**Serving robot for restaurants**

**Who and why**
- Restaurants and hotel lounges want a wheeled robot that greets guests, shows the menu, brings dishes and takes payment, so that staff stay at the tables.
- We build to order for single customers, 20 a year.

**What it does**
- Three open levels, 5 kg each. The lower two take a 240 mm plate, the top one a 180 mm dish. One level can instead hold two 66 mm cans upright.
- Portrait touch screen, 16 inch or more; contactless payment; a code reader on the top level, for goods held up to it.
- A head with a face that turns 50° each way, looks 20° up and 12° down, tilts 12°, and doesn't drop when power fails.

**Where it works**
- Indoors, 10 to 35 °C, on wet or dry floors, 1:12 ramps and 5 mm mat edges.
- Turns on the spot within a 600 mm circle. At most 1,300 mm high and 55 kg.
- Spilled drinks never reach battery or electronics.

**Driving and safety**
- 1 m/s on the level. Stops within 0.6 m of detecting a person, fully loaded, even on a wet floor.
- Stands still on a ramp without power, yet staff can push it away with a flat battery.
- Doesn't tip when pushed with 100 N at 900 mm height.
- To be assessed to ISO 13482, with an emergency stop to ISO 13850.

**Energy**
- One 8-hour shift per charge.
- Fits our dock: two sprung contacts on the centre line, 93 and 109 mm above the floor, 29.4 V, 10 A.

**Cost**
- Parts and labour below €12,000 a robot; all tooling together below €15,000.

**Making**
- We assemble, wire and test in-house. Job shops nearby cast, machine, mould, print, weld, form and paint, cut sheet and populate circuit boards.

## Design

**What the brief amounts to**

Loaded, the robot weighs 45 + 15 = 60 kg. A 1:12 ramp pulls at 589 N / 12 = 49 N. The hard cases are a stop on a wet floor, a push at 900 mm, and large covers at 20 a year with little money for tools.

**Fitting three levels into a turning circle**

1. *The mast stands at the front edge, with all levels behind it.* Screen and food then have a side each. A central mast would split every level in two. The mast leans back 5°, which turns the screen up towards a standing guest.

2. *The driven axle crosses the middle.* The front corners with their bumper reach about 257 mm from the centre, so the robot sweeps about 515 mm. With the axle 120 mm further back they would sweep more than 700 mm and miss the 600 mm circle.

3. *Hub motors drive it.* A geared motor 120 mm long behind each tyre would end 27.5 mm from the centre line, where the battery stands. On the ramp each wheel needs 49 N × 0.0825 m / 2 = 2.0 N m; the motors are rated at 4 and peak at 10.

**Keeping grip on six wheels**

4. *The driven wheels are sprung; the four casters are fixed to the chassis.* With all six fixed, a driven wheel would hang free in a dip. Each motor hangs in a milled slider on two 12 mm posts, 88 mm apart, with ±10 mm of travel. A trailing arm is simpler, but braking can unload its tyre. Here the braking force acts square to the slide.

5. *The spring sets the grip.* At 3.9 N/mm, squeezed from 82 to 55.4 mm, it gives 104 N. With the motor's weight each tyre bears about 145 N, and about 106 N at the bottom of its travel. On a wet floor (friction 0.3) both hold 87 N, so 60 kg stops from 1 m/s in 0.34 m. A response of 0.15 s adds 0.15 m.

6. *Spring-applied brakes hold the robot without power.* Two of 6 N m give 145 N at the tyres. A latching button behind the deck's tail pulls them off by cable, so a dead robot can be pushed.

7. *Ballast balances the mast.* Two 19 mm steel plates, about 6 kg together, hang under the rear of the chassis. Without them the robot would stand nose-heavy.

**A mast that leaves room inside**

8. *Two aluminium flat bars, 12.7 × 38.1 mm, stand 240 mm apart over their outer faces.* Computer, main board and leads fit between them; one central post would take that room. A 100 N sideways push 625 mm above the top foot screws gives 62,500 / (2 × 755 mm³) = 41 MPa at the drilled section, without counting the crossbars.

9. *Shelf brackets are bent from 2.66 mm steel, like most of the frame.* With 5 kg at the middle shelf's tip, the 21 mm waist sees 50 N × 312 mm / (2 × 195 mm³) = 40 MPa in the web alone.

**Large covers without large tools**

10. *The ten large covers and shelf skins are vacuum-formed ABS.* Injection moulds for them would break the €15,000 limit; hand-laid glass fibre needs cheap tools but many hours. Forming asks for draft: 2° on the deck and 5° on the shelf rims. The white recess has floor, back and roof, which can't leave one tool, so it is three pieces.

11. *Small fittings are printed in nylon powder.* Blocks, lugs and ribs are glued inside the covers and take the screws, so no screw shows on the front.

12. *Spills are to stay outside.* Closed rims surround the upper two levels, foam seals their roots, and a rubber gasket lies under deck and battery hatch. Rubber mats lift off for washing.

**A head that moves and doesn't fall**

13. *Nod and tilt axes cross in one point*, so the head's leads pass close to both and hardly stretch.

14. *Turning:* a servo drives a hollow shaft through 24:48 teeth. The head's inertia is about 1.4 × (0.272² + 0.142²) / 12 = 0.011 kg m²; reaching 90°/s in 0.2 s takes 0.09 N m, against 1.6 rated. Two 30 × 42 × 7 bearings, 21 mm apart, carry the neck, and leads rise through the 22 mm bore.

15. *Nodding:* the seat fills the axis, so the servo lies below and works through two discs and two parallel rods. A torsion spring gives about 0.58 N m with the chin down and 0.30 with it up, against an estimated 0.52 and 0.26 of weight. The servo is rated at 1.5.

16. *Tilting:* a third servo carries the head on its horn. It needs 13.7 N × 43 mm × sin 15° = 0.15 N m, against 1.0 rated. Pins end every range, and two more stop combined nod and tilt before the chin meets the shoulder.

**Seeing, stopping and power**

17. A front scanner with a 0.8 m protective field, bumper strips at nose and tail, and a two-channel stop button open a safety relay. A second scanner, two depth cameras, sonars and six cliff sensors serve navigation.

18. The battery holds 25.2 V × 30 Ah = 756 Wh; at a mean 88 W that is 8.6 h. Dock current passes brass strips and a diode that leaves them dead off the dock.

19. Leads run up inside the mast. A fan draws air up it and out at the canopy's rear, away from the food.

**Making**
- Laser-cut and bent: steel frame, aluminium hatch and display plate.
- Sawn and drilled: uprights, crossbars, deck posts.
- Milled: sliders, yaw housing, neck bracket, pitch seat.
- Turned or hobbed: shafts, gears, sleeves.
- Formed and routed: large covers. Printed: head, collar and fittings.
- Bought: motors, servos, casters, bearings, battery, computer, displays, sensors and switchgear.

**Assembly and service**
- Chassis with casters and ballast, then wheel units, side frames, driver, battery, dock contacts and equipment tray.
- Uprights, display plate with computer, shoulder plate with yaw drive, shelf brackets.
- Front shell, skirt, deck, crossbars, shoulder, liner, canopy, shelves; neck and head last.
- The battery lifts out through the deck hatch. Its strap carries the upper scanner, and two dowels restore the heading.

**Check against the brief**
- 5 kg a level: met; 40 MPa in the brackets' waists, or 80 if one side takes it all, against 235 at yield. Beyond the brackets, skin and doubler (ABS, 100 × 7.5 mm) see 50 N × 164 mm / 938 mm³ = 9 MPa against about 40.
- Plates and cans: met. The deck's mat is 262 mm deep, the middle recess is 272 mm wide, and about 200 mm is free beside the top level's reader. Wells of 70 mm take the cans, but not together with a plate.
- Screen, payment, code reader: met; 18.5 inch.
- Head: met; ±60°, 25° up, 15° down, ±15°. Chin down, nod and tilt share 15°. Staying up without power: to be tested; only the servo's gears hold the tilt's 0.15 N m, and if they slip it needs a spring or brake.
- Turning circle: met, about 515 mm. Height: met, about 1,160 mm with the head fully raised and tilted.
- Mass: 45 kg estimated; to be weighed.
- 1 m/s: met; 695°/s at 82.5 mm radius is 1.00 m/s. 1:12 ramp: torque and grip suffice, at 0.6 m/s; but at its foot an anti-tip wheel touches the slope before the casters climb it, so to be tested.
- 5 mm edges: to be tested; the anti-tip wheels clear the floor by only 3 mm, and must sit higher if they catch here or on the ramp.
- Wet stop: 0.49 m calculated; ballasted to 55 kg and loaded, 0.15 + 70 / (2 × 87) = 0.55 m; to be tested.
- Holding and pushing without power: met; wet tyres hold 87 N against 49 N.
- 100 N push: **missed**. Sideways, with the casters turned inward, it tips at about 441 N × 109 mm / 900 mm = 53 N, forwards at about 84 N, and it rocks on its springs well before. The narrow base causes this, and I can't accept it among guests: before release, chassis and lower covers must grow within the 600 mm circle, so that casters and anti-tip wheels stand further out, and ballast must be added within the 55 kg, until the robot withstands the 100 N. The model still has the narrow base and lacks the added ballast.
- Shift: 8.6 h calculated; to be tested. That is 7% over, on an estimated load and before ageing; a shortfall calls for a larger battery. Dock: met; strips on the centre line at 93 and 109 mm, diode rated 40 V, 15 A.
- Spills, heat at 35 °C, both standards: to be tested. First the scanner's open 8 mm slit, below the deck's rimless edge, needs a drip lip or window, and the stop button a yellow ground; neither is in the model yet.
- Cost: not costed; parts, labour and tools must be priced against both limits before release. Formed covers, printed fittings and one common sheet thickness serve it.

design.py (build123d, millimetres) builds the pieces and their assembly, and ends with product, the parts list, where each made piece names the folder of its shop programs. Its other words: bodies: what moves as one, the first standing still; joins: how the copies of a body hold; joints: a tree, each at 0 in the pose drawn; stops: copies that meet at the end of a range; loops: pins that close a linkage; couples: gears, screws, belts and cables; rolls: how it runs on the floor; springs: their two ends; cables: drawn only; order: each copy with the way it comes from, and how far; show: about six seconds of the product at work; along: threaded on before the wire is fixed; carries: the load of its use; yearly: how many are made in a year; spec: the ratings, loads, sizes and flows of such a product; drives: what moves each axis; tools: tool points with their payload. Part 1 of 4:

FILE: design.py
import math
from bisect import bisect
from functools import cache

from build123d import *


# Stock
WALL, SKIN, PRINTED = 3, 2.5, 2.5  # formed covers, shelf skins, printed shells
SHEET, BEND_R = 2.66, 2.66  # 12 gauge
SEAM, BOND, LEAD_IN, PRESS = 0.6, 0.2, 0.5, 0.02  # gap between covers, glue line, chamfer of bores and forks, interference of a bearing's seat
PITCH_OF = {2: 0.4, 2.5: 0.45, 3: 0.5, 4: 0.7, 5: 0.8, 6: 1}
CLEAR, CLOSE_M5 = {2: 2.4, 2.5: 2.9, 3: 3.4, 4: 4.5, 5: 5.5, 6: 6.6}, 5.3
TAPPER, TAPPER_PILOT, TAPPER_CLEAR = 3.5, 2.8, 4  # thread-forming screws in the printed pieces
CLINCH_D, STANDOFF_D = 5.4, 4.2  # holes for self-clinching M4 nuts and M3 standoffs

# Body. The front is -y; "depth" is measured from the leaning front face.
LEAN, FRONT_AT_FLOOR, SPINE, BLACK_DEPTH = 5, -236, 78, 36
HEM_Z, SKIRT_Z, DECK_Z = 27, 135, 215
TOP_Z, TOP_SLOPE, UNDER_Z, UNDER_SLOPE, SHOULDER_RIM = 912, 11, 863, 8, 22
TOP_R, EDGE_R, DECK_COVE, CANOPY_COVE, LINE_R_LOW, LINE_R_HIGH, LINE_OVER = 24, 16, 68, 35, 100, 55, 3
SIDE_SEAM_Y, SIDE_DRAFT, CORNER = -86, 2, 32
LINER_Z, CANOPY_Z, DECK_DRAFT = 319, 810, 2  # the white lining is formed in three pieces
KNEE_Z, DECK_LAP, DECK_LAP_UP = LINER_Z - 1, (280, 36, 2), 14  # a strip behind the seam of deck and liner turns spills out again
# z, set-back of the front, half of the flat front, half width, depth of the widest line, y of the back, fullness in front and behind
HULL = [(16, 32, 8, 203, 234, 203, 2.1, 2), (38, 15, 8, 221, 233, 221, 2.1, 2), (66, 6, 8, 231, 230, 231, 2.1, 2), (100, 1, 22, 236, 227, 236, 2.1, 2),
        (135, 0, 55, 238, 224, 238, 2.1, 2), (170, 0, 100, 236, 221, 236.5, 1.8, 2), (212, 0, 121, 231.5, 222, 234, 1.65, 2), (248, 0, 125, 200, 142, 230, 1.75, 2.2),
        (284, 0, 130, 181, 93, 224, 1.85, 2.5), (319, 0, 133, 165, 36, 220, 2, 2.9), (560, 0, 129.5, 161.5, 36, 210, 2, 3), (795, 0, 126, 158, 36, 198, 2, 3),
        (880, 0, 128, 160, 36, 194, 2, 3), (990, 0, 131, 163, 36, 190, 2, 3)]
HULL_AXIS = 225  # depth of the line about which the sections are laid out
BEARINGS = (0, 7, 14, 20, 24.5, 27.5, 29.5, 31.3, 33, 34.7, 36.3, 37.7, 39, 40.2, 41.5, 43.5, 46.5, 51, 57, 65, 75, 87, 100, 114, 128, 142, 155, 168, 180)
LEVELS = (16, 25, 36, 50, 66, 84, 102, 119, 135, 152, 170, 188, 202, 214, 228, 246, 264, 282, 300, 319, 340, 370, 420, 500, 600, 700, 760, 800, 840, 885, 935, 990)
SLIT_Z, SLIT_H, SLIT_FROM_Y = 186, 7.94, -118  # the scanner's window
SOUND_SLIT, SOUND_SLIT_IN, SOUND_SLIT_Y = 1.59, 12, (-100, 95)
PANE_W, PANE_FROM, PANE_TO, PANE_R_TOP, PANE_R_FOOT, PANE_GAP = 246, 200, 838, 26, 108, 0.8
BEZEL_T, BEZEL_LAP = 2, 4
FLOOR_EYE, FLOOR_EYE_H = (124, 42, 12), 261  # the floor camera's opening in the bezel
FRONT_SLIT = (170, 12)  # the front scanner looks out through it, under the pane
CAP_FRONT, CAP_BACK, CAP_HALF, CAP_R_FRONT, CAP_R_BACK, CAP_HOLE = -132, 158, (124, 110), 14, 92, 112
NECK_RING_D = 150
CAP_DOUBLER = [(132, -140, 12), (129, 10, 200), (89, 164, 88)]  # half outline
PAYMENT, PAYMENT_Y, ANTENNA, ANTENNA_AT = (60, 36, 3), -100, (12, 44, 1), (68, 80)
STOP_AT, RESET_AT, STOP_D, SWITCH_D, PANEL_T = (-60, 126), (-46, 88), 22, 16, 2 * WALL  # on the cap, behind the neck
FRONT_CAMERA_Z, FRONT_CAMERA_D = 867, 10
MAT_T, DECK_MAT_R, DECK_MAT_Y = 2, 208, -54
HATCH, HATCH_Y, HATCH_T, HATCH_SCREWS = (212, 240, 34), 70, 3.04, (180, 156)  # under the deck's mat, for the battery
GRIP_Y, GRIP_D, GRIP_CUP = 146, 22, (34, 14)  # the hatch's finger hole, and bore and depth of the cup that closes it
GASKET_T, GASKET_GAP = 1, 0.85

# Shelves: rim height, half width, y of the tip, corner radius
BOWL, SHELF = (503, 152, 218, 108), (733, 146, 206, 104)
RIM_H, RIM_W, RIM_R, RIM_BOND, RIM_CORNER, RECESS, SHELF_DRAFT = 8, 12, 4.5, 0.17, 32, 4, 5
ROOT_GAP, ROOT_GASKET = 1, (280, 5, 1.5)  # between a shelf and the liner
BOWL_ROWS = [(344, 130, -150), (354, 133, -80), (368, 137, -10), (392, 142, 64), (422, 146, 128), (456, 150, 181), (480, 151.5, 206), (495, 152, 218), (505, 152.4, 224)]  # z, half width, tip
SHELF_UNDERSIDE, SHELF_COVE, SHELF_EDGE_R = [(230, 717), (-74, 701), (-150, 650)], 30, 6
CUP_AT, CUP_D, CUP_DEPTH, CUP_WALL, CUP_TAPER, CUP_FLANGE = (92, 96), 70, 42, 1.6, 1, 5  # takes a can of 66
READER_AT, READER, READER_EYE, READER_RING = (96, 7), (52, 84, 55), (-15, 32), 38
READER_D, READER_L, READER_WAY, READER_WAY_D, READER_SOCKET, READER_SOCKET_AT = 26, 22, (87, 14), 20, (10, 34, 14), (37, -20.5)
DOUBLER_T, DOUBLER = 5, [(100, 6, 5), (100, 86, 3), (74, 86, 5), (74, 142, 5), (100, 142, 3), (100, 168, 3), (50, 168, 6), (50, 268, 20)]  # half outline, from the liner

# Chassis and running gear
CHASSIS_Z, CHASSIS_T, CHASSIS_R = 70, 7.94, 217
FLOOR = CHASSIS_Z + CHASSIS_T
TRACK, TYRE_D, TYRE_W = 340, 165, 45
AXLE_Z = TYRE_D / 2
WHEEL_NOTCH, SLIDER_NOTCH = (143, 88), (80, 31)  # inner x, half length; the motor's lead dips into the slider's notch as the wheel drops
CASTER_X, CASTER_Y, CASTER_TURN, CASTER_D, CASTER_TRAIL, CASTER_HOLES, CASTER_PLATE_T = 124, (111, -116), 20, 50, 15, 38, 2.5
ANTI_TIP_Y, ANTI_TIP_LIFT = 179, 3  # a fixed wheel at each end runs clear of the floor, and catches a nod at 2 degrees
BALLAST, BALLAST_Y, BALLAST_SCREWS = (156, 132, 19.05), 86, (124, 80)  # two plates balance the mast, which stands ahead of the axle
RIM_D, RIM_WIDTH, BOSS_D, BOSS_END, STATOR = 132, 41, 46, 28, (112, 30)  # 6.5 inch hub motor
AXLE_D, AXLE_FLATS, AXLE_END, FLATS_END, LEAD_BORE, LEAD_D, SHEATH_D = 20, 17, -48, -29.5, 13, 8, 4
# Each wheel slides straight up and down on two posts, so that braking doesn't lift its tyre.
SLIDER_T, SLIDER_WEB, TOWER_H, TRAVEL = 26, 22, 58, 10
GUIDE_D, GUIDE_PITCH, GUIDE_THREAD, BALL_BUSH, BUFFER, BRIDGE_T = 12, 88, 12, (21, 57), (25, 4), 6.35  # LM12LUU
GUIDE_X, GUIDE_L = TRACK / 2 + FLATS_END - SLIDER_T / 2, TOWER_H + 2 * (TRAVEL + BUFFER[1])
TOWER_Z, BRIDGE_Z = FLOOR + BUFFER[1] + TRAVEL, FLOOR + GUIDE_L
CLAMP_T, CLAMP_L, CLAMP_SCREWS, CLAMP_GAP = 9.53, 49, 33, 0.5
AXLE_GROOVE, SLIDER_FOOT = AXLE_D + 0.2, CLAMP_GAP - AXLE_FLATS / 2
SPRING_D, SPRING_WIRE, SPRING_COILS, SPRING_FREE, SPRING_SEAT_T, SPRING_PEG_D = 24, 2.5, 10, 82, 2, 8  # 3.9 N/mm; with the wheel's weight each tyre bears 145 N
SPRING_Z = AXLE_Z + SLIDER_WEB + SPRING_SEAT_T
SPRING_L = BRIDGE_Z - SPRING_SEAT_T - SPRING_Z

# Equipment in the base
BATTERY, BATTERY_Y, BATTERY_FEET, BATTERY_SOCKET, PAD_T = (150, 200, 68), 68, (100, 150), (50, -80), 3
STRAP_W, STRAP_HALF, STRAP_FOOT, STRAP_SCREWS, STRAP_PIN_D = 84, 77, 97, (180, 44), 4
STRAP_PIN_SEAT, STRAP_PIN_HOLE = STRAP_PIN_D - PRESS, STRAP_PIN_D + 0.2
STRAP_TOP = FLOOR + BATTERY[2] + PAD_T + SHEET
SCANNER_D, SCANNER_SCREWS = 76, 40
FRONT_SCANNER, FRONT_SCANNER_Y, FRONT_SCANNER_LENS, FRONT_SCANNER_SCREWS = (46, 46, 60), -194, 48, [(-16, -8), (16, -8)]
DRIVER, DRIVER_Y, DRIVER_SCREWS = (130, 90, 30), -118, (144, 50)
FRAME_Y, FRAME_FOOT, FRAME_SCREWS = (-168, -62), 96, [(106, y) for y in (-154, -134, -72)]
TRAY_Z, TRAY_Y, TRAY_LIP, TRAY_SCREWS = 120, (-170, -66), 22, [(-152, 134), (-100, 134)]
TRAY_MID, FRONT_SLIT_Z = sum(TRAY_Y) / 2, TRAY_Z + FRONT_SCANNER_LENS
RELAY_X, CONTACTOR_X, FUSES_X, UNIT_SCREWS, EAR_T = 32, 65, 98, 84, 2
RELAY, CONTACTOR, FUSES, CLIFF, CLIFF_SCREWS = (22.5, 70, 56), (34, 60, 44), (26, 70, 32), (20, 14, 10), 28
BOARD_T, STANDOFF_L, BOARD_EDGE = 1.6, 10, 5
POWER_BOARD, POWER_BOARD_X, MAIN_BOARD, HEAD_BOARD = (120, 90), -50, (120, 80), (80, 46)
POWER_SOCKETS = {"inlet": (40, 37), "switch": (-14, 37), "computer": (39, -37), "display": (13, -37), "servos": (-13, -37), "logic": (-39, -37)}
MAIN_SOCKETS = {"servos": (42, -32), "logic": (28, -32), "wheels": (12, -32), "computer": (-6, -32), "cliff": (-24, -32), "sonar": (-42, -32),
                "yaw": (40, 32), "pitch": (26, 32), "head": (6, 32), "fan": (-13, 32), "right speaker": (-26, 32), "left speaker": (-40, 32)}
HEAD_SOCKETS = {"neck": (20, 16), "roll": (-22, 16), "display": (16, -16)}
POSTS, POST_D, DECK_PLATE_R, DECK_PLATE_Y = [(104, -46), (-104, -46), (135, 150), (-135, 150)], 12.7, 213, -57
POST_TOP = DECK_Z - WALL - GASKET_GAP - SHEET
CLIFF_AT = [(171, -98), (84, -181), (-84, -181), (-171, -98), (-106, 168), (106, 168)]  # in the order of their chain
BLOCK_BEARINGS, BLOCK, BLOCK_SCREW = (46, -46, 124, -124, 159, -159), (24, 40, 16), 32
TAB_BEARINGS, TAB_W, TAB_T, TAB_LAP = (90, -90, 124, -124, 164, -164), 20, 4, 12
CONTACT_Y, CONTACT_BLOCK, CONTACT_Z, CONTACT, CONTACT_SCREWS, CONTACT_FEET = 235, (74, 58, 42), (93, 109), (64, 11, 1.52), 52, [(-44, 202), (44, 202)]
CHARGE_GUARD, CHARGE_GUARD_Y, CONTACT_FLOOR, CONTACT_WALL, CONTACT_FOOT = (30, 18, 10), 208, 8, 4, (100, 34, 6)
SLEEVE_D, SLEEVE_L, SLEEVE_FLANGE = 7, CONTACT_WALL + 0.1, (10, 1.5)  # longer than the wall is thick, so that the screws squeeze metal only
TERMINAL_T, TERMINAL_REACH, TERMINAL_L, DISC_SPRING_T = 0.8, 8, 10, 0.6
RELEASE, RELEASE_Y, RELEASE_SCREWS, RELEASE_POST, RELEASE_BUTTON, RELEASE_HOLE = (36, 44, 40), 202, (48, 32), (9, 12), (20, 8, 24), 25  # button: diameter, length, height
RELEASE_Z = FLOOR + CONTACT_BLOCK[2] + RELEASE_POST[1]
SONAR_BEARINGS, SONAR_Z, SONAR_D, SONAR_DIP, BUMPER_Z, BUMPER_ARC, BUMPER_LEAD_D = (131, 154, -154, -131), 108, 16, 4.5, 127, 100, 4.5
NOSE_Z, NOSE_T, NOSE_ARC, NOSE_TIP, NOSE_LEAD_BEARING = (140, 154), 10.5, 100, 4, 28  # the front bumper strip stands 4 or more beyond every cover above and below it

# Mast
UPRIGHT, MAST_HALF, UPRIGHT_FROM, UPRIGHT_TO = (12.7, 38.1), 120, 182, 858
UPRIGHT_X = MAST_HALF - UPRIGHT[0] / 2
BAR, BAR_DROP, BAR_COUNTERBORE, BAR_SINK, LINER_SCREWS = (239, 9.525, 25.4), 23, 8, 4.5, 120
UPRIGHT_BACK = SPINE - WALL - BAR[1]
UPRIGHT_FRONT = UPRIGHT_BACK - UPRIGHT[1]
PLATE_FRONT = UPRIGHT_FRONT - SHEET
FRONT_ROW, BACK_ROW = UPRIGHT_FRONT + 10, UPRIGHT_BACK - 10
FOOT_BOLTS, SHOULDER_BOLTS = [(FRONT_ROW, 198), (BACK_ROW, 198), (FRONT_ROW, 278), (BACK_ROW, 278)], [(FRONT_ROW, 800), (BACK_ROW, 846)]  # depth, height along the mast
PLATE_FROM, PLATE_TO, PLATE_BOLTS, LUG_HEIGHTS, LUG_L, LUG_SCREW = 305, 790, (320, 545, 775), (360, 580, 765), 20, 11
DISPLAY, DISPLAY_H, DISPLAY_FRONT, ACTIVE, VESA = (254, 12, 430), 608, 5.8, (230, 410), 100
FOIL_T, FOIL_TAIL_X = 0.3, 62
DEPTH_CAMERA, DEPTH_CAMERA_H, DEPTH_CAMERA_SCREWS, DEPTH_CAMERA_WAY = (90, 17, 25), 355, 45, 62
TAB_TILT, CAMERA_TAB = 35, (60, 29)  # the lower camera looks down from a tab of the display plate, and sees the floor from 170 ahead
COMPUTER, COMPUTER_H, COMPUTER_SCREWS, MAIN_BOARD_H = (115, 111, 36), 452, (129, 80), 716
BRACKET_L, BRACKET_DEEP, BRACKET_IN, BRACKET_BOLTS = 168, (38, 21, 13), 102, [(FRONT_ROW, -16), (BACK_ROW, -80)]
SHELF_SCREW_X, SHELF_SCREWS_Y = 110, {BOWL: (44, 120), SHELF: (44, 156)}
LINER_WINDOW = (28, 40, 4)
SHOULDER_PLATE_Z, SHOULDER_PLATE_Y, SHOULDER_FLANGE_Y, SHOULDER_WAY = 883, (-95, 80), -12, (20, -42)
SHOULDER_NOTCH = (60, -58)  # half width and back; it keeps steel away from the payment reader
PLATFORM = SHOULDER_PLATE_Z + SHEET
RIB_X, RIB_W, RIB_Y, RIB_SCREWS_Y = 88, 14, (-46, 116), (-16, 64)
WEDGE_X, WEDGE_W, WEDGE_Y, WEDGE_SCREWS_Y, CANOPY_SCREWS_Y = 70, 14, (-50, 16), (-30, -8), (-43, 6)
SPEAKER_AT, SPEAKER_D, SOUND_HOLES = (64, 112), 45, (4, 11)
FAN, FAN_Y, FAN_SCREWS, POWER_SWITCH_AT = (60, 60, 15), 138, 50, (74, 148)
DUCT_HALF, DUCT_Y, DUCT_H, DUCT_WALL, DUCT_GAP = (33, 58), (106, 142, 169), (16, 31), 2, 0.6  # under the fan, and at the rear wall; front, flare, hood
VENT, VENT_PITCH, VENT_DROP = (33, 6.35), (37, 9), 35  # six slots in the canopy's rear wall, so far under the top
CANOPY_SOCKET, CANOPY_SOCKET_AT, CANOPY_PIN_PITCH = (28, 16, 10), (46, -36), 5

YAW, PITCH, ROLL = 33, 13, 12
YAW_LIMIT, PITCH_DOWN, PITCH_UP, ROLL_LIMIT, OVERTRAVEL, HEAD_OVERTRAVEL = 60, 15, 25, 15, 3, 1
NECK_Y, NECK_R, NECK_FOOT_R, NECK_SEAM_Z, PIVOT_Z = 4, 53, 63, 930, 992
SERVO, SERVO_AXIS, HORN_T, HORN_PCD, HORN_PILOT, HORN_BOSS = (28.5, 46.5, 34), 11.25, 2, 16, 8, 0.8
SERVO_BACK_HOLES, SERVO_SIDE_HOLES, SERVO_SOCKET = [(x, y) for x in (-11, 11) for y in (-8, 32)], [(4, -11), (28, -23)], 22
MODULE, PINION_TEETH, GEAR_TEETH, GEAR_W, BACKLASH = 1, 24, 48, 7, 0.15
GEAR_CENTRES = MODULE * (PINION_TEETH + GEAR_TEETH) / 2
GEAR_Z = PLATFORM + SERVO[2] + HORN_T
YAW_BEARING, HOUSING, HOUSING_LIP, HOUSING_SCREWS, KEEPER_X, STOP_R = (30, 34, 42, 7), (72, 48, 32), 4, (58, 34), 24.4, 30  # 6806
YAW_BORE, YAW_SPIGOT, YAW_HUB, YAW_PCD = 22, 26, 40, 33
BRACKET_Z, BRACKET_BASE, BRACKET_Y, CHEEK_IN, CHEEK_OUT, CHEEK_R, COLLAR_SCREWS = 931, 8, (-37, 42), 18.5, 26, 14, 20
CRANK_AT, CRANK_R, DISC_D, DISC_X, DISC_T, CRANK_HUB = (6.25, 956.75), 11, 30, 28, 4, 20
ROD_L, ROD_T, ROD_END_R, ROD_BEARING, ROD_RING_W = math.hypot(CRANK_AT[0], PIVOT_Z - CRANK_AT[1]), 3.42, 6.5, (3, 4.3, 8, 4), 4.8
PITCH_BEARING, PITCH_FLANGE, PITCH_FLAT, PITCH_FLAT_L, SET_SCREWS = (8, 10.6, 16, 5), (18, 1.1), 3, 28, 20  # F688
ROD_SEAT, PITCH_BEARING_SEAT = ROD_BEARING[2] + 0.02, PITCH_BEARING[2] - PRESS / 2  # a slip fit for retaining compound, and a press fit
SEAT_W, SEAT_H, SEAT_Y, EAR_Y, EAR_Z = 35, 22, (-18, 20), -46, 33
SEAT_WAY, PLUG_WAY_D, GROMMET = (20, 11), 16, (12, 16, 20, 1.5)  # ways for plugs; grommet: bore, hole, flange and its thickness
HEAD_PIN_D, HEAD_PIN_L, PITCH_STOP_ARM, ROLL_STOP_ARM, ROLL_STOP_OUT = 3, 12, 14, 10.5, 5
GATE_PIN, GATE_DEPTH, GATE_Y, GATE_BOSS, GATE_BACK = (4, 30), 10, -4, (2, 18, 26), 15  # the boss's rear face, foot and top
GATE_X = (CHEEK_IN + CHEEK_OUT) / 2
# The balance spring gives 6.8 N mm a degree: 0.58 N m with the chin down and 0.30 with it up, against 0.52 and 0.26 of weight.
BALANCE_WIRE, BALANCE_R, BALANCE_COILS, BALANCE_PITCH, BALANCE_PRELOAD = 1.8, 7.5, 5.5, 2.1, 57
BALANCE_X, BALANCE_LEG, BALANCE_TANG, BALANCE_BEND = -29.5, 22, 9.5, 2.7
ANCHOR, ANCHOR_DROP, ARBOR, SHAFT_END, SHAFT_SLOT = (4, 5), 17, (8.2, 12, 12), -43.5, (2, 4)
HORN_Y = SEAT_Y[0] - SERVO[2] - HORN_T
CARRIER_TOP, CARRIER_W, WING, IDLER_GAP, WING_SCREWS = 41, 18, (110, -9.5, 33), 1.2, [(x, z) for x in (-102, 102) for z in (-2, 25)]
HEAD_UP, FACE_Y, FACE_BACK_Y, BEZEL_BACK_Y, FACE_N = 43, -90, -84, -77, 2.9
FACE_ROWS = [(-90, 125, 89), (-89, 127.5, 91.5), (-87, 129.5, 93.5), (-84, 131, 95)]  # y, half width, half height
HEAD_ROWS = [(-84, 131.5, 95.5, 2.9), (-77, 134, 98, 2.9), (-60, 136, 99, 2.9), (-35, 132, 96, 2.9), (-8, 119, 86, 2.8), (16, 98, 71, 2.6), (35, 72, 52, 2.4), (47, 44, 32, 2.2), (52, 18, 13, 2)]  # the same, and fullness
LENS_TAPE = (6, 0.5)  # width, thickness
LENS, LENS_T, FACE_WINDOW, FACE_DISPLAY, FACE_UP = (122, 86), 2, (172, 108), (184, 8, 120), 6
FACE_LEDGE = 2  # between lens and display, which draws the eyes
FACE_CAMERA_Z, FACE_CAMERA_PITCH, HEAD_BOARD_Z = HEAD_UP - 69, 18, HEAD_UP + 36
SHELL_SCREWS, SHELL_SEAT_Y = [(x, HEAD_UP + z) for x in (-102, 102) for z in (-60, 60)], -66
NECK_GAP, HOOD_FRONT, HOOD_SLOPE = 3, -4, 33
MICROPHONE, MICROPHONE_AT, MICROPHONE_PITCH, PORT_D = (44, 14, 4), (0, -52, HEAD_UP + 92), 12, 2  # under the crown

MIN, MID, MAX = Align.MIN, Align.CENTER, Align.MAX
STANDING, HANGING = (MID, MID, MIN), (MID, MID, MAX)
SIDES = (1, -1)
X, Y, Z = Vector(1, 0, 0), Vector(0, 1, 0), Vector(0, 0, 1)
CUT, COMMON = Mode.SUBTRACT, Mode.INTERSECT


def sin(deg):
    return math.sin(math.radians(deg))


def cos(deg):
    return math.cos(math.radians(deg))


def tan(deg):
    return math.tan(math.radians(deg))


# Frames. On the mast y is depth and z runs up the front face; the top and the canopy's underside have z square to them.
MAST = Pos(0, FRONT_AT_FLOOR, 0) * Rot(-LEAN, 0, 0)
TOP = Pos(0, 0, TOP_Z) * Rot(TOP_SLOPE, 0, 0)
UNDER = Pos(0, 0, UNDER_Z) * Rot(UNDER_SLOPE, 0, 0)
NECK = Pos(0, NECK_Y, 0) * Rot(0, 0, YAW)
SEAT = NECK * Pos(0, 0, PIVOT_Z) * Rot(-PITCH, 0, 0)
HEAD = SEAT * Rot(0, -ROLL, 0)


def point(frame, *at):
    return (frame * Pos(*at)).position


def way(frame, direction):
    return point(frame, direction) - frame.position


def facing(at, direction, x_dir=None):
    """A place whose z points along direction: a screw's seat, or the mouth of a hole."""
    return Plane(at, x_dir=x_dir, z_dir=direction).location


def mast_y(depth, z):
    return FRONT_AT_FLOOR + depth / cos(LEAN) + z * tan(LEAN)


def mast_height(depth, z):
    return (z + depth * sin(LEAN)) / cos(LEAN)


def mast_side(depth, height):
    return tuple(point(MAST, 0, depth, height))[1:]


def top_z(y, below=0):
    return TOP_Z + y * tan(TOP_SLOPE) - below / cos(TOP_SLOPE)


def under_z(y, above=0):
    return UNDER_Z + y * tan(UNDER_SLOPE) + above / cos(UNDER_SLOPE)


def grid(w, h):
    return [(x * w / 2, y * h / 2) for x in SIDES for y in SIDES]


def ring(diameter, count, start=45):
    return [(diameter / 2 * cos(start + 360 * k / count), diameter / 2 * sin(start + 360 * k / count)) for k in range(count)]


def both_sides(half):
    return half + [(-x, *rest) for x, *rest in half[::-1]]


def board_holes(size):
    return grid(size[0] - 2 * BOARD_EDGE, size[1] - 2 * BOARD_EDGE)


# Features


def hole(places, d, depth):
    with Locations(*places):
        Cylinder(d / 2, depth, align=HANGING, mode=CUT)


def tapped(places, d, depth):
    """A blind thread, with the tap drill three pitches deeper."""
    hole(places, d, depth)
    hole(places, round(d - PITCH_OF[d], 1), depth + 3 * PITCH_OF[d])


def lead_in(places, d):
    with Locations(*places):
        Cone(d / 2, d / 2 + LEAD_IN, LEAD_IN, align=HANGING, mode=CUT)


def outline(corners):
    """A face through corners (u, v) or (u, v, radius)."""
    with BuildSketch() as sketch:
        turn = sum(a[0] * b[1] - a[1] * b[0] for a, b in zip(corners, [*corners[1:], corners[0]]))
        Polygon(*[c[:2] for c in corners[::1 if turn > 0 else -1]], align=None)
        for u, v, *radius in corners:
            if radius:
                fillet(sketch.vertices().sort_by_distance((u, v, 0))[0], radius[0])
    return sketch.sketch


def across(corners, width=600, mode=Mode.ADD):
    """Extrudes a side view (y, z) to both sides."""
    extrude(Plane.YZ * outline(corners), amount=width / 2, both=True, mode=mode)


def turned(corners, mode=Mode.ADD):
    """Revolves a half section (radius, z) about z."""
    revolve(Plane.XZ * outline(corners), Axis.Z, mode=mode)


def folded(corners):
    """The section of sheet whose middle runs through corners, bent square at each."""
    ways = [(Vector(b) - Vector(a)).normalized() for a, b in zip(corners, corners[1:])]
    sides = []
    for side in SIDES:
        row = []
        for at, before, after in zip(corners, [ways[0], *ways], [*ways, ways[-1]]):
            bend = before.cross(after).Z
            p = Vector(at) + Z.cross(before + after if bend else before) * (side * SHEET / 2)
            row.append((p.X, p.Y, BEND_R + SHEET * (bend * side < 0)) if bend else (p.X, p.Y))
        sides += row[::side]
    return outline(sides)


def row_at(rows, x):
    """The row at x, on curves that pass through the given rows and never overshoot them."""
    rates = [[(v - u) / (b[0] - a[0]) for u, v in zip(a, b)] for a, b in zip(rows, rows[1:])]
    slopes = [rates[0], *([2 * p * q / (p + q) if p * q > 0 else 0 for p, q in zip(a, b)] for a, b in zip(rates, rates[1:])), rates[-1]]
    k = min(max(bisect([r[0] for r in rows], x) - 1, 0), len(rows) - 2)
    h = rows[k + 1][0] - rows[k][0]
    t = (x - rows[k][0]) / h
    return [(1 + 2 * t) * (1 - t) ** 2 * a + t * (1 - t) ** 2 * h * p + t * t * (3 - 2 * t) * b + t * t * (t - 1) * h * q for a, b, p, q in zip(rows[k], rows[k + 1], slopes[k], slopes[k + 1])]


def rates_at(rows, x):
    return [(b - a) / 0.2 for a, b in zip(row_at(rows, x - 0.1), row_at(rows, x + 0.1))]


def gear_outline(teeth):
    """Involute teeth of 20 degrees, the first on x."""
    pitch_r = MODULE * teeth / 2
    base_r, root_r, tip_r = pitch_r * cos(20), pitch_r - 1.25 * MODULE, pitch_r + MODULE
    involute = lambda r: math.degrees(math.tan(a := math.acos(min(base_r / r, 1))) - a)
    half = lambda r: math.degrees((math.pi * MODULE / 2 - BACKLASH) / 2 / pitch_r) + involute(pitch_r) - involute(r)
    radii = (root_r, pitch_r - MODULE / 2, pitch_r, pitch_r + MODULE / 2, tip_r)
    flank = [(r, -half(r)) for r in radii] + [(r, half(r)) for r in radii[::-1]]
    with BuildSketch() as sketch:
        with BuildLine():
            for k in range(teeth):
                tooth = [(r * cos(a + 360 * k / teeth), r * sin(a + 360 * k / teeth)) for r, a in [*flank, (root_r, 360 / teeth - half(root_r))]]
                Spline(*tooth[:5])
                Line(*tooth[4:6])
                Spline(*tooth[5:10])
                Line(*tooth[9:])
        make_face()
    return sketch.sketch


# The skin: one hull, scooped out behind, from which the large covers are cut


@cache
def hull_radius(bearing, z):
    _, set_back, flat, half, widest, back, n_front, n_back = row_at(HULL, z)
    front, mid, low, high = mast_y(set_back, z), mast_y(widest, z), 80, 320
    ramp = lambda start, end: min(max((z - start) / (end - start), 0), 1)
    draft = tan(SIDE_DRAFT) * ramp(DECK_Z, LINER_Z)
    swell = tan(SIDE_DRAFT + 1.2) * ramp(CANOPY_Z - 10, CANOPY_Z + 30)  # lets the front shell's upper corners draw
    for _ in range(36):
        r = (low + high) / 2
        x, y = abs(r * sin(bearing)), mast_y(HULL_AXIS, z) - r * cos(bearing)
        if y < mid:
            fill = (max(x - flat, 0) / (half - flat)) ** n_front + ((mid - y) / (mid - front)) ** n_front
        else:
            fill = (x / (half - draft * (y - mid) + swell * min(y - mid, CORNER))) ** n_back + ((y - mid) / (back - mid)) ** n_back
        low, high = (r, high) if fill < 1 else (low, r)
    return r


def hull_point(bearing, z, inset=0):
    """The point of the hull at that bearing from the front, or of the surface that lies inset under it."""
    on_hull = lambda b, h: Vector(hull_radius(b, h) * sin(b), mast_y(HULL_AXIS, h) - hull_radius(b, h) * cos(b), h)
    at = on_hull(bearing, z)
    if not inset:
        return at
    normal = (on_hull(bearing + 0.2, z) - on_hull(bearing - 0.2, z)).cross(on_hull(bearing, z + 0.5) - on_hull(bearing, z - 0.5)).normalized()
    return at - Vector(normal.X, normal.Y, 0) * (inset / (1 - normal.Z ** 2))


def hull_place(bearing, z, inset=0):
    """A place on the hull, level, with y pointing out of it."""
    along = hull_point(bearing - 1, z) - hull_point(bearing + 1, z)
    return facing(hull_point(bearing, z, inset), Z, along)


@cache
def half_hull(inset, surface=hull_point):
    sections = []
    for z in LEVELS:
        points = [surface(b, z, inset) for b in BEARINGS]
        ends = [X * math.radians(hull_radius(b, z) * cos(b)) for b in (0, 180)]
        sections.append(Wire([Edge.make_spline(points, ends, parameters=BEARINGS, scale=False), Edge.make_line(points[-1], points[0])]))
    return Solid.make_loft(sections)


def spine_corner(depth, z_at):
    """Where the line at that depth meets the slope z_at(y)."""
    z = z_at(0)
    for _ in range(8):
        z = z_at(mast_y(depth, z))
    return mast_y(depth, z), z


@cache
def half_body(inset, surface=hull_point):
    """The left half of the body's outer shape, or of the room inset under it."""
    deck, knee = DECK_Z - inset, KNEE_Z
    foot = mast_y(SPINE - inset, knee) + (knee - deck) * tan(DECK_DRAFT)
    with BuildPart() as shape:
        add(half_hull(inset, surface))
        split(bisect_by=Plane(TOP).offset(-inset), keep=Keep.BOTTOM)
        fillet(shape.faces().filter_by(GeomType.PLANE).sort_by(Axis.Z)[-1].edges().sort_by(Axis.X)[-1], TOP_R - inset)
        across([(300, deck), (300, under_z(300, inset)), (*spine_corner(SPINE - inset, lambda y: under_z(y, inset)), CANOPY_COVE + inset),
                (mast_y(SPINE - inset, knee), knee, DECK_COVE + inset), (foot, deck, DECK_COVE + inset)], mode=CUT)
        flank = shape.faces().filter_by(GeomType.BSPLINE).filter_by(lambda f: f.center().X > 1).sort_by(SortBy.AREA)[-1]
        fillet([e for e in flank.edges() if (e @ 0.5).X > 1 and deck - 1 < (e @ 0.5).Z < under_z((e @ 0.5).Y, inset) + 1], EDGE_R - inset)
    return shape.part


def body_faces(inset):
    """The faces of both halves, open below."""
    left = [f for f in half_body(inset).faces() if f.center().X > 1 and f.center().Z > LEVELS[0] + 1]
    return left + [f.mirror(Plane.YZ) for f in left]


@cache
def skin():
    outer, inner = body_faces(0), body_faces(WALL)
    hem = lambda faces: Wire([e for f in faces for e in f.edges() if (e @ 0.5).Z < LEVELS[0] + 0.01])
    return Solid(Shell([*outer, *inner, Face(hem(outer), [hem(inner)])])).fix()


def white_side(grow=0):
    """Side view of the line between the black covers and the white ones."""
    upper = lambda y: top_z(y, SHOULDER_RIM - LINE_OVER - grow)
    low = SKIRT_Z - grow
    return [(300, low), (300, upper(300)), (*spine_corner(BLACK_DEPTH - grow, upper), LINE_R_HIGH + grow), (mast_y(BLACK_DEPTH - grow, low), low, LINE_R_LOW + grow)]


def pane_outline(grow=0):
    half = PANE_W / 2 + grow
    return [(s * half, h, r + grow) for s, h, r in ((1, PANE_FROM - grow, PANE_R_FOOT), (1, PANE_TO + grow, PANE_R_TOP), (-1, PANE_TO + grow, PANE_R_TOP), (-1, PANE_FROM - grow, PANE_R_FOOT))]


def front_shell_side():
    """Side view of what the front shell keeps: its top edge follows the shoulder."""
    return [(-300, HEM_Z), (SIDE_SEAM_Y, HEM_Z), *((y, top_z(y, SHOULDER_RIM + SEAM)) for y in (SIDE_SEAM_Y, -300))]


def seen_from(frame, part):
    """A cover in the coordinates of the frame to which it lies square."""
    with BuildPart() as cover:
        add(part.solid().transform_shape(Plane(frame).forward_transform))
    return cover.part


def nose_normal(bearing):
    """Square to the hull, under the front bumper strip."""
    low, high = (hull_point(bearing, z) for z in NOSE_Z)
    return way(hull_place(bearing, sum(NOSE_Z) / 2), -X).cross(high - low).normalized()


NOSE_LEAD = facing(hull_point(NOSE_LEAD_BEARING, sum(NOSE_Z) / 2), nose_normal(NOSE_LEAD_BEARING))


def front_slit():
    with BuildSketch(Plane.XZ) as slit:
        with Locations((0, mast_height(WALL / 2, FRONT_SLIT_Z))):
            SlotOverall(*FRONT_SLIT)
    return slit.sketch


def make_front_shell():
    with BuildPart() as shell:
        add(skin())
        across(front_shell_side(), mode=COMMON)
        across(white_side(SEAM), mode=CUT)
        extrude(MAST * Plane.XZ.location * outline(pane_outline(PANE_GAP)), amount=8, both=True, mode=CUT)
        extrude(MAST * front_slit(), amount=8, both=True, mode=CUT)
        hole([NOSE_LEAD * Pos(0, 0, 2)], BUMPER_LEAD_D, 8)
    return seen_from(MAST, shell.part)


def contact_window():
    half, low, high = CONTACT_BLOCK[0] / 2 + 1, FLOOR + 4, FLOOR + CONTACT_BLOCK[2] + 1
    return [(half, low, 4), (half, high, 4), (-half, high, 4), (-half, low, 4)]


SONARS = [hull_place(b, SONAR_Z) * Rot(-90 - SONAR_DIP, 0, 0) for b in SONAR_BEARINGS]
BUMPER_LEAD = hull_place(BUMPER_ARC / 2 - 185, BUMPER_Z) * Rot(-90, 0, 0)


def make_rear_skirt():
    with BuildPart() as skirt:
        add(skin())
        across([(SIDE_SEAM_Y + SEAM, HEM_Z), (300, HEM_Z), (300, SKIRT_Z - SEAM), (SIDE_SEAM_Y + SEAM, SKIRT_Z - SEAM)], mode=COMMON)
        extrude(Plane.XZ * outline(contact_window()), amount=-300, mode=CUT)
        hole([at * Pos(0, 0, 2) for at in SONARS], SONAR_D + 0.5, 8)
        hole([BUMPER_LEAD * Pos(0, 0, 2)], BUMPER_LEAD_D, 8)
    return skirt.part


DECK_SCREWS, COUNTERSINK = [Pos(x, y, DECK_Z) for x, y in POSTS], 9.2
RELEASE_MOUTH = facing(hull_point(180, RELEASE_Z + RELEASE_BUTTON[2]), Y)


def hatch_opening():
    w, l, r = HATCH
    with BuildSketch(Plane.XY.offset(DECK_Z)) as opening:
        with Locations((0, HATCH_Y)):
            RectangleRounded(w + 2 * SEAM, l + 2 * SEAM, r + SEAM)
    return opening.sketch


def make_deck():
    with BuildPart() as deck:
        add(skin())
        across(white_side(), mode=COMMON)
        split(bisect_by=Plane.XY.offset(LINER_Z), keep=Keep.BOTTOM)
        with BuildSketch(Plane.YZ):
            with Locations((SLIT_FROM_Y + 200, SLIT_Z)):
                SlotCenterToCenter(400, SLIT_H)
        extrude(amount=300, both=True, mode=CUT)
        with Locations(*DECK_SCREWS):
            CounterSinkHole(CLEAR[4] / 2, COUNTERSINK / 2, WALL + 1, 90)
        extrude(hatch_opening(), amount=WALL + 1, both=True, mode=CUT)
        hole([RELEASE_MOUTH * Pos(0, 0, 2)], RELEASE_HOLE, 8)  # a finger reaches the brake release
    return deck.part


def make_deck_hatch():
    with BuildPart() as hatch:
        with BuildSketch():
            RectangleRounded(*HATCH)
            with Locations((0, GRIP_Y - HATCH_Y)):
                Circle(GRIP_D / 2, mode=CUT)
        extrude(amount=HATCH_T)
        with Locations(*[(*at, HATCH_T) for at in grid(*HATCH_SCREWS)]):
            CounterSinkHole(CLEAR[4] / 2, COUNTERSINK / 2, HATCH_T, 90)
    return hatch.part


def make_grip_cup():
    """Bonded under the hatch's finger hole."""
    r, depth = GRIP_CUP[0] / 2, GRIP_CUP[1]
    with BuildPart() as cup:
        turned([(r, 0), (r + 6, 0), (r + 6, -2), (r + 2, -2), (r + 2, -depth - 2, 5), (0, -depth - 2), (0, -depth), (r, -depth, 3)])
    return cup.part


def strip(size):
    with BuildPart() as cut:
        Box(*size, align=STANDING)
    return cut.part


def make_deck_lap():
    return strip(DECK_LAP)


def make_root_gasket():
    """Adhesive foam, squeezed by a third."""
    return strip(ROOT_GASKET)


def bracket_top(shelf):
    return shelf[0] - RECESS - SKIN


def on_liner(x, z, depth=SPINE):
    return facing((x, mast_y(depth, z), z), way(MAST, Y), X)


BAR_HEIGHTS = [mast_height(SPINE, bracket_top(shelf) - BAR_DROP) for shelf in (BOWL, SHELF)]
LINER_SEATS = [MAST * facing((s * LINER_SCREWS / 2, SPINE, h), Y) for h in BAR_HEIGHTS for s in SIDES]
LINER_WINDOWS = [(s * (MAST_HALF - 8), mast_height(SPINE, bracket_top(shelf) + 0.8 - LINER_WINDOW[1] / 2)) for shelf in (BOWL, SHELF) for s in SIDES]


def make_liner():
    with BuildPart() as liner:
        add(skin())
        across([(mast_y(BLACK_DEPTH, LINER_Z + SEAM), LINER_Z + SEAM), (0, LINER_Z + SEAM), (0, CANOPY_Z), (mast_y(BLACK_DEPTH, CANOPY_Z), CANOPY_Z)], mode=COMMON)
        with BuildSketch(MAST * Plane.XZ.location):  # for the shelf brackets
            with Locations(*LINER_WINDOWS):
                RectangleRounded(*LINER_WINDOW)
        extrude(amount=-SPINE - 1, mode=CUT)
        hole([at * Pos(0, 0, 1) for at in LINER_SEATS], CLEAR[5], WALL + 2)  # loose on M4, so that the liner can grow
    return seen_from(MAST, liner.part)


def canopy_side():
    """Side view of what the canopy liner keeps."""
    low, top = CANOPY_Z + SEAM, lambda y: top_z(y, SHOULDER_RIM + SEAM)
    heel = mast_y(SPINE - 2 * WALL, low)
    return [(-200, low), (heel, low), (heel + 20, low + 20 * tan(TOP_SLOPE)), (300, low + 40), (300, top(300)), (-200, top(-200))]


def sound_slit():
    """Side view of the middle of the fine slit in the canopy's white edge."""
    line = lambda y: top_z(y, SHOULDER_RIM - LINE_OVER + SOUND_SLIT_IN)
    y, z = spine_corner(BLACK_DEPTH + SOUND_SLIT_IN, line)
    reach = (LINE_R_HIGH - SOUND_SLIT_IN) * tan((90 - LEAN - TOP_SLOPE) / 2) + 2
    with BuildLine() as path:
        FilletPolyline((y - reach * sin(LEAN), z - reach * cos(LEAN)), (y, z), (SOUND_SLIT_Y[1], line(SOUND_SLIT_Y[1])), radius=LINE_R_HIGH - SOUND_SLIT_IN)
    return path.wire()


CANOPY_SINK = 7.2
CANOPY_SEATS = [facing((s * WEDGE_X, y, under_z(y)), way(UNDER, -Z)) for s in SIDES for y in CANOPY_SCREWS_Y]
SPEAKERS = [UNDER * Pos(s * SPEAKER_AT[0], SPEAKER_AT[1], WALL) for s in SIDES]
CANOPY_OVER = 0.3  # its underside is formed this much thicker, so that its sides keep their wall
DUCT_PLACE, POWER_SWITCH = UNDER * Pos(0, FAN_Y, WALL), UNDER * Pos(*POWER_SWITCH_AT, -CANOPY_OVER) * Rot(180, 0, 0)


def from_below(place, holes):
    """Mouths in the canopy's underside, beneath a unit that stands in it."""
    return [place * Pos(x, y, -WALL - CANOPY_OVER) * Rot(180, 0, 0) for x, y in holes]


FAN_SEATS = from_below(DUCT_PLACE, grid(FAN_SCREWS, FAN_SCREWS))
CANOPY_HOLES = {SOUND_HOLES[0]: [seat for at in SPEAKERS for seat in from_below(at, [(0, 0), *ring(2 * SOUND_HOLES[1], 6, 0)])], CLEAR[3]: FAN_SEATS, SWITCH_D + 0.5: [POWER_SWITCH]}
VENTS = [(x * VENT_PITCH[0], row * VENT_PITCH[1] / 2 - VENT_DROP) for row in SIDES for x in (-1, 0, 1)]


def make_canopy_liner():
    with BuildPart() as liner:
        add(skin())
        across(canopy_side(), mode=COMMON)
        across(white_side(), mode=COMMON)
        extrude(Plane.YZ * Face(sound_slit().offset_2d(SOUND_SLIT / 2)), amount=300, both=True, mode=CUT)
        with Locations(*CANOPY_SEATS):
            CounterSinkHole(TAPPER_CLEAR / 2, CANOPY_SINK / 2, WALL + 1, 90)
        for d, mouths in CANOPY_HOLES.items():
            hole([at * Pos(0, 0, 1) for at in mouths], d, WALL + 2)
        with BuildSketch(Plane(TOP * Plane.XZ.offset(-DUCT_Y[2]).location)):  # the air leaves backward and upward, away from the shelves
            with Locations(*VENTS):
                SlotOverall(*VENT)
        extrude(amount=-60, mode=CUT)
    return liner.part


def make_fan_duct():
    """The fan blows down into it; the canopy closes it below, and behind up to the vents."""
    (narrow, wide), (front, flare, hood), (low, high) = DUCT_HALF, (y - FAN_Y for y in DUCT_Y), DUCT_H
    screws = [(FAN_SCREWS / 2, s * FAN_SCREWS / 2, low) for s in SIDES]
    with BuildPart() as duct:
        for t, mode in ((0, Mode.ADD), (DUCT_WALL, CUT)):
            with BuildPart(mode=mode):
                across([(front + t, 0), (100, 0), (100, high - t), (hood + t, high - t), (hood + t, low - t), (front + t, low - t)])
                extrude(outline([(0, -100), (narrow - t, -100), (narrow - t, flare + t / 2), (wide - t, hood + t / 2), (wide - t, 100), (0, 100)]), amount=high, mode=COMMON)
        with Locations(*screws):
            Cylinder(3.5, low, align=HANGING)
        hole(screws, CLEAR[3], low)
        hole([(0, 0, low)], FAN[0] - 3, DUCT_WALL)
        add(Pos(0, -DUCT_GAP, -0.01) * DUCT_PLACE.inverse() * half_body(WALL), mode=COMMON)
        mirror(about=Plane.YZ)
    return duct.part


def cap_outline():
    return [(CAP_HALF[0], CAP_FRONT, CAP_R_FRONT), (CAP_HALF[1], CAP_BACK, CAP_R_BACK), (-CAP_HALF[1], CAP_BACK, CAP_R_BACK), (-CAP_HALF[0], CAP_FRONT, CAP_R_FRONT)]


FRONT_CAMERA = on_liner(0, FRONT_CAMERA_Z, 0) * Rot(0, 180, 0)


def make_shoulder():
    with BuildPart() as shoulder:
        add(skin())
        split(bisect_by=Plane(TOP).offset(-SHOULDER_RIM), keep=Keep.TOP)
        extrude(TOP * outline(cap_outline()), amount=8, both=True, mode=CUT)
        hole([FRONT_CAMERA * Pos(0, 0, 1)], FRONT_CAMERA_D + 0.2, 12)
    return seen_from(TOP, shoulder.part)


def button_holes():
    for at, d in ((STOP_AT, STOP_D), (RESET_AT, SWITCH_D)):
        hole([(*at, WALL)], d + 0.5, WALL)


def make_shoulder_cap():
    with BuildPart() as cap:
        with BuildSketch():
            add(outline(cap_outline()))
            offset(amount=-SEAM)
            with Locations((0, NECK_Y)):
                Circle(NECK_RING_D / 2 + SEAM, mode=CUT)
        extrude(amount=WALL)
        button_holes()
    return cap.part


def make_neck_ring():
    return tube(CAP_HOLE, NECK_RING_D, WALL)


def make_cap_doubler():
    """Cemented under shoulder, cap and ring, it makes one panel of them."""
    with BuildPart() as doubler:
        with BuildSketch():
            add(outline(both_sides(CAP_DOUBLER)))
            with Locations((0, NECK_Y)):
                Circle(CAP_HOLE / 2, mode=CUT)
            with Locations((0, PAYMENT_Y)):
                RectangleRounded(PAYMENT[0] + 4, PAYMENT[1] + 4, 3, mode=CUT)
            with Locations((0, NECK_Y + GEAR_CENTRES + SERVO[1] / 2 - SERVO_AXIS)):  # clears the yaw servo
                RectangleRounded(SERVO[0] + 6, SERVO[1] + 10, 3, mode=CUT)
        extrude(amount=WALL)
        button_holes()
    return doubler.part


def make_pane():
    with BuildPart() as pane:
        extrude(outline(pane_outline()), amount=WALL)
    return pane.part


def make_screen_bezel():
    with BuildPart() as bezel:
        with BuildSketch():
            add(outline(pane_outline(BEZEL_LAP)))
            with Locations((0, DISPLAY_H)):
                RectangleRounded(*ACTIVE, 3, mode=CUT)
            with Locations((0, DEPTH_CAMERA_H)):
                SlotOverall(DEPTH_CAMERA[0] - 14, 12, mode=CUT)
            with Locations((0, FLOOR_EYE_H)):
                RectangleRounded(*FLOOR_EYE, mode=CUT)
        extrude(amount=BEZEL_T)
    return bezel.part


def make_deck_mat():
    with BuildPart() as mat:
        with BuildSketch() as plan:
            Circle(DECK_MAT_R)
            split(bisect_by=Plane.XZ.offset(-DECK_MAT_Y), keep=Keep.BOTTOM)
            fillet(plan.vertices().group_by(Axis.Y)[0], 15)
        extrude(amount=MAT_T)
    return mat.part


# Shelves, each of two formed skins


def shelf_plan(half, tip, radius, root=-300):
    return [(half, root), (half, tip, radius), (-half, tip, radius), (-half, root)]


def shelf_root(shelf):
    return mast_y(SPINE + ROOT_GAP, shelf[0])


def recess_plan(shelf, inside):
    """What lies so far inside a shelf's edges, its root too."""
    _, half, tip, radius = shelf
    return both_sides([(half - inside, shelf_root(shelf) + inside, RIM_CORNER - inside), (half - inside, tip - inside, radius - inside)])


def shelf_screws(shelf):
    return [(s * SHELF_SCREW_X, mast_y(SPINE, bracket_top(shelf)) + y) for s in SIDES for y in SHELF_SCREWS_Y[shelf]]


@cache
def tray(shelf, inset):
    """A shelf's top with its raised rim all round, or the room inset under it; it runs on past the joint and the root."""
    top, half, tip, radius = shelf
    below = 2 * RIM_H
    out = (below - RIM_H) * tan(SHELF_DRAFT) - inset / cos(SHELF_DRAFT)
    rim_edges = lambda z: [e for e in shape.edges() if abs((e @ 0).Z - z) + abs((e @ 1).Z - z) < 0.01 and (e @ 0.5).Y > -240]
    with BuildPart() as shape:
        extrude(Plane.XY.offset(top - below) * outline(shelf_plan(half + out, tip + out, radius + out)), amount=below - inset, taper=SHELF_DRAFT)
        extrude(Plane.XY.offset(top - inset) * outline(recess_plan(shelf, RIM_W - inset * tan(22.5))), amount=-RECESS, taper=45, mode=CUT)
        fillet(rim_edges(top - inset), RIM_R - inset)
        fillet(rim_edges(top - inset - RECESS), 2 + inset)
    return shape.part


def shelf_top(shelf):
    with BuildPart() as top:
        add(tray(shelf, 0))
        add(tray(shelf, SKIN), mode=CUT)
        across([(shelf_root(shelf), shelf[0] - RIM_H), (300, shelf[0] - RIM_H), (300, 1000), (shelf_root(shelf), 1000)], mode=COMMON)
        hole([(x, y, shelf[0]) for x, y in shelf_screws(shelf)], CLEAR[4], RIM_H)
    return top.part


CUPS = [(s * CUP_AT[0], CUP_AT[1]) for s in SIDES]

def make_bowl_top():
    with BuildPart() as top:
        add(shelf_top(BOWL))
        hole([(x, y, BOWL[0]) for x, y in CUPS], CUP_D, RIM_H)
    return top.part


def make_shelf_top():
    with BuildPart() as top:
        add(shelf_top(SHELF))
        hole([(*READER_WAY, SHELF[0])], READER_WAY_D, RIM_H)  # passes the reader's plug
    return top.part


@cache
def bowl(inset):
    """The bowl's outer shape, or the room inset under it."""
    sections = []
    for z in (346, 351, 357, 365, 376, 390, 406, 424, 443, 462, 480, 495, 505):
        (_, half, tip), (_, widens, grows) = row_at(BOWL_ROWS, z), rates_at(BOWL_ROWS, z)
        side, end, corner = (inset * math.hypot(1, rate) for rate in (widens, grows, (widens + grows) * sin(45)))
        radius = BOWL[3] - ((side + end) * sin(45) - corner) / (2 * sin(45) - 1)
        sections.append(Pos(0, 0, z) * outline(shelf_plan(half - side, tip - end, radius)).face().outer_wire())
    return Solid.make_loft(sections)


@cache
def shelf_belly(inset):
    """The upper shelf's underside, or the room inset above it."""
    top, half, tip, radius = SHELF
    out = RIM_H * tan(SHELF_DRAFT) - inset / cos(SHELF_DRAFT)
    (y0, z0), (y1, z1), (y2, z2) = SHELF_UNDERSIDE
    flat, steep = math.degrees(math.atan2(z0 - z1, y0 - y1)), math.degrees(math.atan2(z1 - z2, y1 - y2))
    lift = lambda y, z, angle, by: (y - by * sin(angle), z + by * cos(angle))
    with BuildPart() as shape:
        extrude(Plane.XY.offset(top) * outline(shelf_plan(half + out, tip + out, radius + out, -135)), amount=-85, taper=SHELF_DRAFT)
        across([lift(y0, z0, flat, inset), (*lift(y1, z1, (flat + steep) / 2, inset / cos((steep - flat) / 2)), SHELF_COVE + inset), lift(y2, z2, steep, inset), (y2, 600), (y0, 600)], mode=CUT)
        fillet([e for e in shape.edges() if max((e @ 0).Z, (e @ 1).Z) < top - 1 and abs((e @ 0).X + (e @ 1).X) + abs((e @ 0.5).Y - tip < 0 and (e @ 0.5).Y > tip - 9) > 0.5], SHELF_EDGE_R - inset)
    return shape.part


def underside(shelf, shape):
    joint = shelf[0] - RIM_H - RIM_BOND
    with BuildPart() as under:
        add(shape(0))
        add(shape(SKIN), mode=CUT)
        across([(mast_y(SPINE + ROOT_GAP, 300), 300), (300, 300), (300, joint), (mast_y(SPINE + ROOT_GAP, joint), joint)], mode=COMMON)
    return under.part


def make_bowl_underside():
    return underside(BOWL, bowl)


def make_shelf_underside():
    return underside(SHELF, shelf_belly)


def shelf_mat(shelf):
    with BuildSketch() as plan:
        add(outline(recess_plan(shelf, RIM_W + RECESS + 2)))
        with Locations(*shelf_screws(shelf)):
            Circle(6, mode=CUT)
    return plan.sketch


def make_bowl_mat():
    with BuildPart() as mat:
        extrude(shelf_mat(BOWL), amount=MAT_T)
        hole([(x, y, MAT_T) for x, y in CUPS], CUP_D + 1, MAT_T)
    return mat.part


def make_shelf_mat():
    with BuildPart() as mat:
        with BuildSketch():
            add(shelf_mat(SHELF))
            with Locations((READER_AT[0] + 20, READER_AT[1] + 15)):
                RectangleRounded(READER[0] + 42, READER[1] + 32, 5, mode=CUT)
        extrude(amount=MAT_T)
    return mat.part


def make_shelf_doubler():
    """Cemented under a shelf's top skin, it spans the brackets and runs on to the tip."""
    with BuildPart() as doubler:
        extrude(outline(both_sides(DOUBLER)), amount=DOUBLER_T)
    return doubler.part


def make_cup_well():
    """Its flange is cemented under the bowl's top."""
    mouth, foot = CUP_D / 2, CUP_D / 2 - CUP_TAPER
    with BuildPart() as well:
        turned([(0, -CUP_DEPTH), (foot + CUP_WALL, -CUP_DEPTH, 1 + CUP_WALL), (mouth + CUP_WALL, -2), (mouth + CUP_FLANGE, -2), (mouth + CUP_FLANGE, 0), (mouth, 0), (foot, CUP_WALL - CUP_DEPTH, 1), (0, CUP_WALL - CUP_DEPTH)])
    return well.part


READER_MOUTH = facing((READER[0] / 2, *READER_EYE), X)


def make_reader_housing():
    w, l, h = READER
    with BuildPart() as housing:
        Box(w, l, h, align=STANDING)
        fillet(housing.edges().filter_by(Axis.Z) + housing.edges().group_by(Axis.Z)[-1], 4)
        with Locations((0, 0, PRINTED)):
            Box(w - 2 * PRINTED, l - 2 * PRINTED, h - 2 * PRINTED, align=STANDING, mode=CUT)
        Box(w - 12, l - 12, PRINTED, align=STANDING, mode=CUT)  # leaves a flange to bond
        hole([READER_MOUTH], READER_D + 0.3, PRINTED)
    return housing.part


# Printed fittings that are bonded inside the formed covers

BLOCKS = [hull_place(b, FLOOR + BLOCK[2] / 2, WALL + 1.5 * BOND) * Pos(0, 0, -BLOCK[2] / 2) for b in BLOCK_BEARINGS]
BLOCK_HOLES = [tuple(point(at, 0, -BLOCK_SCREW, 0))[:2] for at in BLOCKS]


def bonded_block(flare):
    """flare: how far the cover leans out over the block's height."""
    w, l, h = BLOCK
    r = 225  # the cover's curve
    with BuildPart() as block:
        with Locations((0, -r)):
            Cone(r - flare / 2, r + flare / 2, h, align=STANDING)
        with Locations((0, 5 - l / 2 - 2.5)):
            Box(w, l + 5, h, align=STANDING, mode=COMMON)
        hole([(0, -BLOCK_SCREW, h)], TAPPER_PILOT, h)
        with BuildSketch():
            with Locations((0, -15)):
                RectangleRounded(w - 8, 18, 3)
        extrude(amount=h, mode=CUT)
    return block.part


def make_shell_block():
    return bonded_block(3.25)


def make_skirt_block():
    return bonded_block(2.25)


TABS = [hull_place(b, SKIRT_Z, WALL + BOND / 2) for b in TAB_BEARINGS]


def make_rim_tab():
    """Stands up from the skirt's edge and backs the deck's rim, which the scanner's slit leaves free."""
    r, bow, lead = 235, 0.4, 1.5  # the skirt's curves, and the lead-in for the deck
    with BuildPart() as tab:
        revolve(Plane.YZ * outline([(-TAB_T, -TAB_LAP), (-bow, -TAB_LAP), (0, 0), (-2 * bow, TAB_LAP / 2), (-bow - lead, TAB_LAP), (-TAB_T, TAB_LAP)]), Axis((0, -r, 0), Z))
        Box(TAB_W, 4 * TAB_T, 2 * TAB_LAP, mode=COMMON)
    return tab.part


def flat_half(height):
    return row_at(HULL, point(MAST, 0, BLACK_DEPTH / 2, height).Z)[3] - CORNER


LUGS = [MAST * Pos(s * flat_half(h), 0, h) * Rot(0, 90 - 90 * s, 0) for h in LUG_HEIGHTS for s in SIDES]
LUG_HOLES = [(s * round(flat_half(h) + LUG_SCREW), h) for h in LUG_HEIGHTS for s in SIDES]


def make_shell_lug():
    with BuildPart() as lug:
        with BuildSketch():
            with Locations((0, BLACK_DEPTH)):
                Ellipse(CORNER - WALL - BOND / 2, BLACK_DEPTH - WALL - BOND / 2)
            with Locations((4, 0)):
                Rectangle(CORNER, PLATE_FRONT, align=(MIN, MIN), mode=COMMON)
        extrude(amount=LUG_L / 2, both=True)
        hole([facing((LUG_SCREW, PLATE_FRONT, 0), Y)], TAPPER_PILOT, 13)
    return lug.part


def make_shoulder_rib():
    """Stands on the shoulder plate, and runs on behind it."""
    (front, back), heel = RIB_Y, SHOULDER_PLATE_Y[1]
    top = lambda y, below=0: top_z(y, PANEL_T + BOND + below) - PLATFORM
    with BuildPart() as rib:
        across([(front, 0), (heel, 0), (back, top(back, 8)), (back, top(back)), (front, top(front))], RIB_W)
        across([(-4, 5, 2), (52, 5, 2), (52, top(52, 5), 2), (-4, top(-4, 5), 2)], mode=CUT)
        hole([facing((0, y, 0), -Z) for y in RIB_SCREWS_Y], TAPPER_PILOT, 12.5)
    return rib.part


def make_canopy_wedge():
    front, back = WEDGE_Y
    below = lambda y, above=WALL: under_z(y, above) - SHOULDER_PLATE_Z
    with BuildPart() as wedge:
        across([(front, 0), (front, below(front)), (back, below(back)), (back, 0)], WEDGE_W)
        hole([(0, y) for y in WEDGE_SCREWS_Y], TAPPER_PILOT, 12.5)
        hole([facing((0, y, below(y, 0)), way(UNDER, -Z)) for y in CANOPY_SCREWS_Y], TAPPER_PILOT, 15)
    return wedge.part


CONTACT_HOLES = [(s * CONTACT_SCREWS / 2, z) for z in CONTACT_Z for s in SIDES]


def make_contact_block():
    """Four posts on its roof carry the brake release."""
    (w, l, h), (post, rise) = CONTACT_BLOCK, RELEASE_POST
    posts = shifted(grid(*RELEASE_SCREWS), 0, RELEASE_Y - CONTACT_Y)
    with BuildPart() as block:
        with BuildSketch(Plane.XZ):
            with Locations((0, (h + 5) / 2)):
                RectangleRounded(w, h - 5, 3)
        extrude(amount=l)
        with Locations((0, -l)):
            Box(*CONTACT_FOOT, align=(MID, MIN, MIN))
        with Locations((0, -CONTACT_WALL, CONTACT_FLOOR)):
            Box(w - 6, l, h - CONTACT_FLOOR - 3, align=(MID, MAX, MIN), mode=CUT)
        with Locations(*[(*at, h) for at in posts]):
            Cylinder(post / 2, rise, align=STANDING)
        hole([(*at, h + rise) for at in posts], TAPPER_PILOT, rise + 1)
        hole([(x, y - CONTACT_Y, CONTACT_FOOT[2]) for x, y in CONTACT_FEET], CLEAR[4], CONTACT_FOOT[2])
        hole([facing((x, 0, z - FLOOR), Y) for x, z in CONTACT_HOLES], SLEEVE_D + 2 * BOND, CONTACT_WALL)
    return block.part


def make_contact_sleeve():
    """Carries the charging current, and the screw's force, from the strip through the block's wall."""
    r, (flange, t) = SLEEVE_D / 2, SLEEVE_FLANGE
    with BuildPart() as sleeve:
        turned([(0, 0), (r - 0.3, 0), (r, -0.3), (r, -SLEEVE_L), (flange / 2, -SLEEVE_L), (flange / 2, -SLEEVE_L - t), (0, -SLEEVE_L - t)])
        hole([(0, 0)], CLEAR[3], SLEEVE_L + t)
    return sleeve.part


def make_charge_contact():
    with BuildPart() as contact:
        with BuildSketch():
            RectangleRounded(*CONTACT[:2], 3)
            with GridLocations(CONTACT_SCREWS, 0, 2, 1):
                Circle(CLEAR[3] / 2, mode=CUT)
        extrude(amount=CONTACT[2])
    return contact.part


# Frame


def shifted(points, x=0, y=0):
    return [(u + x, v + y) for u, v in points]
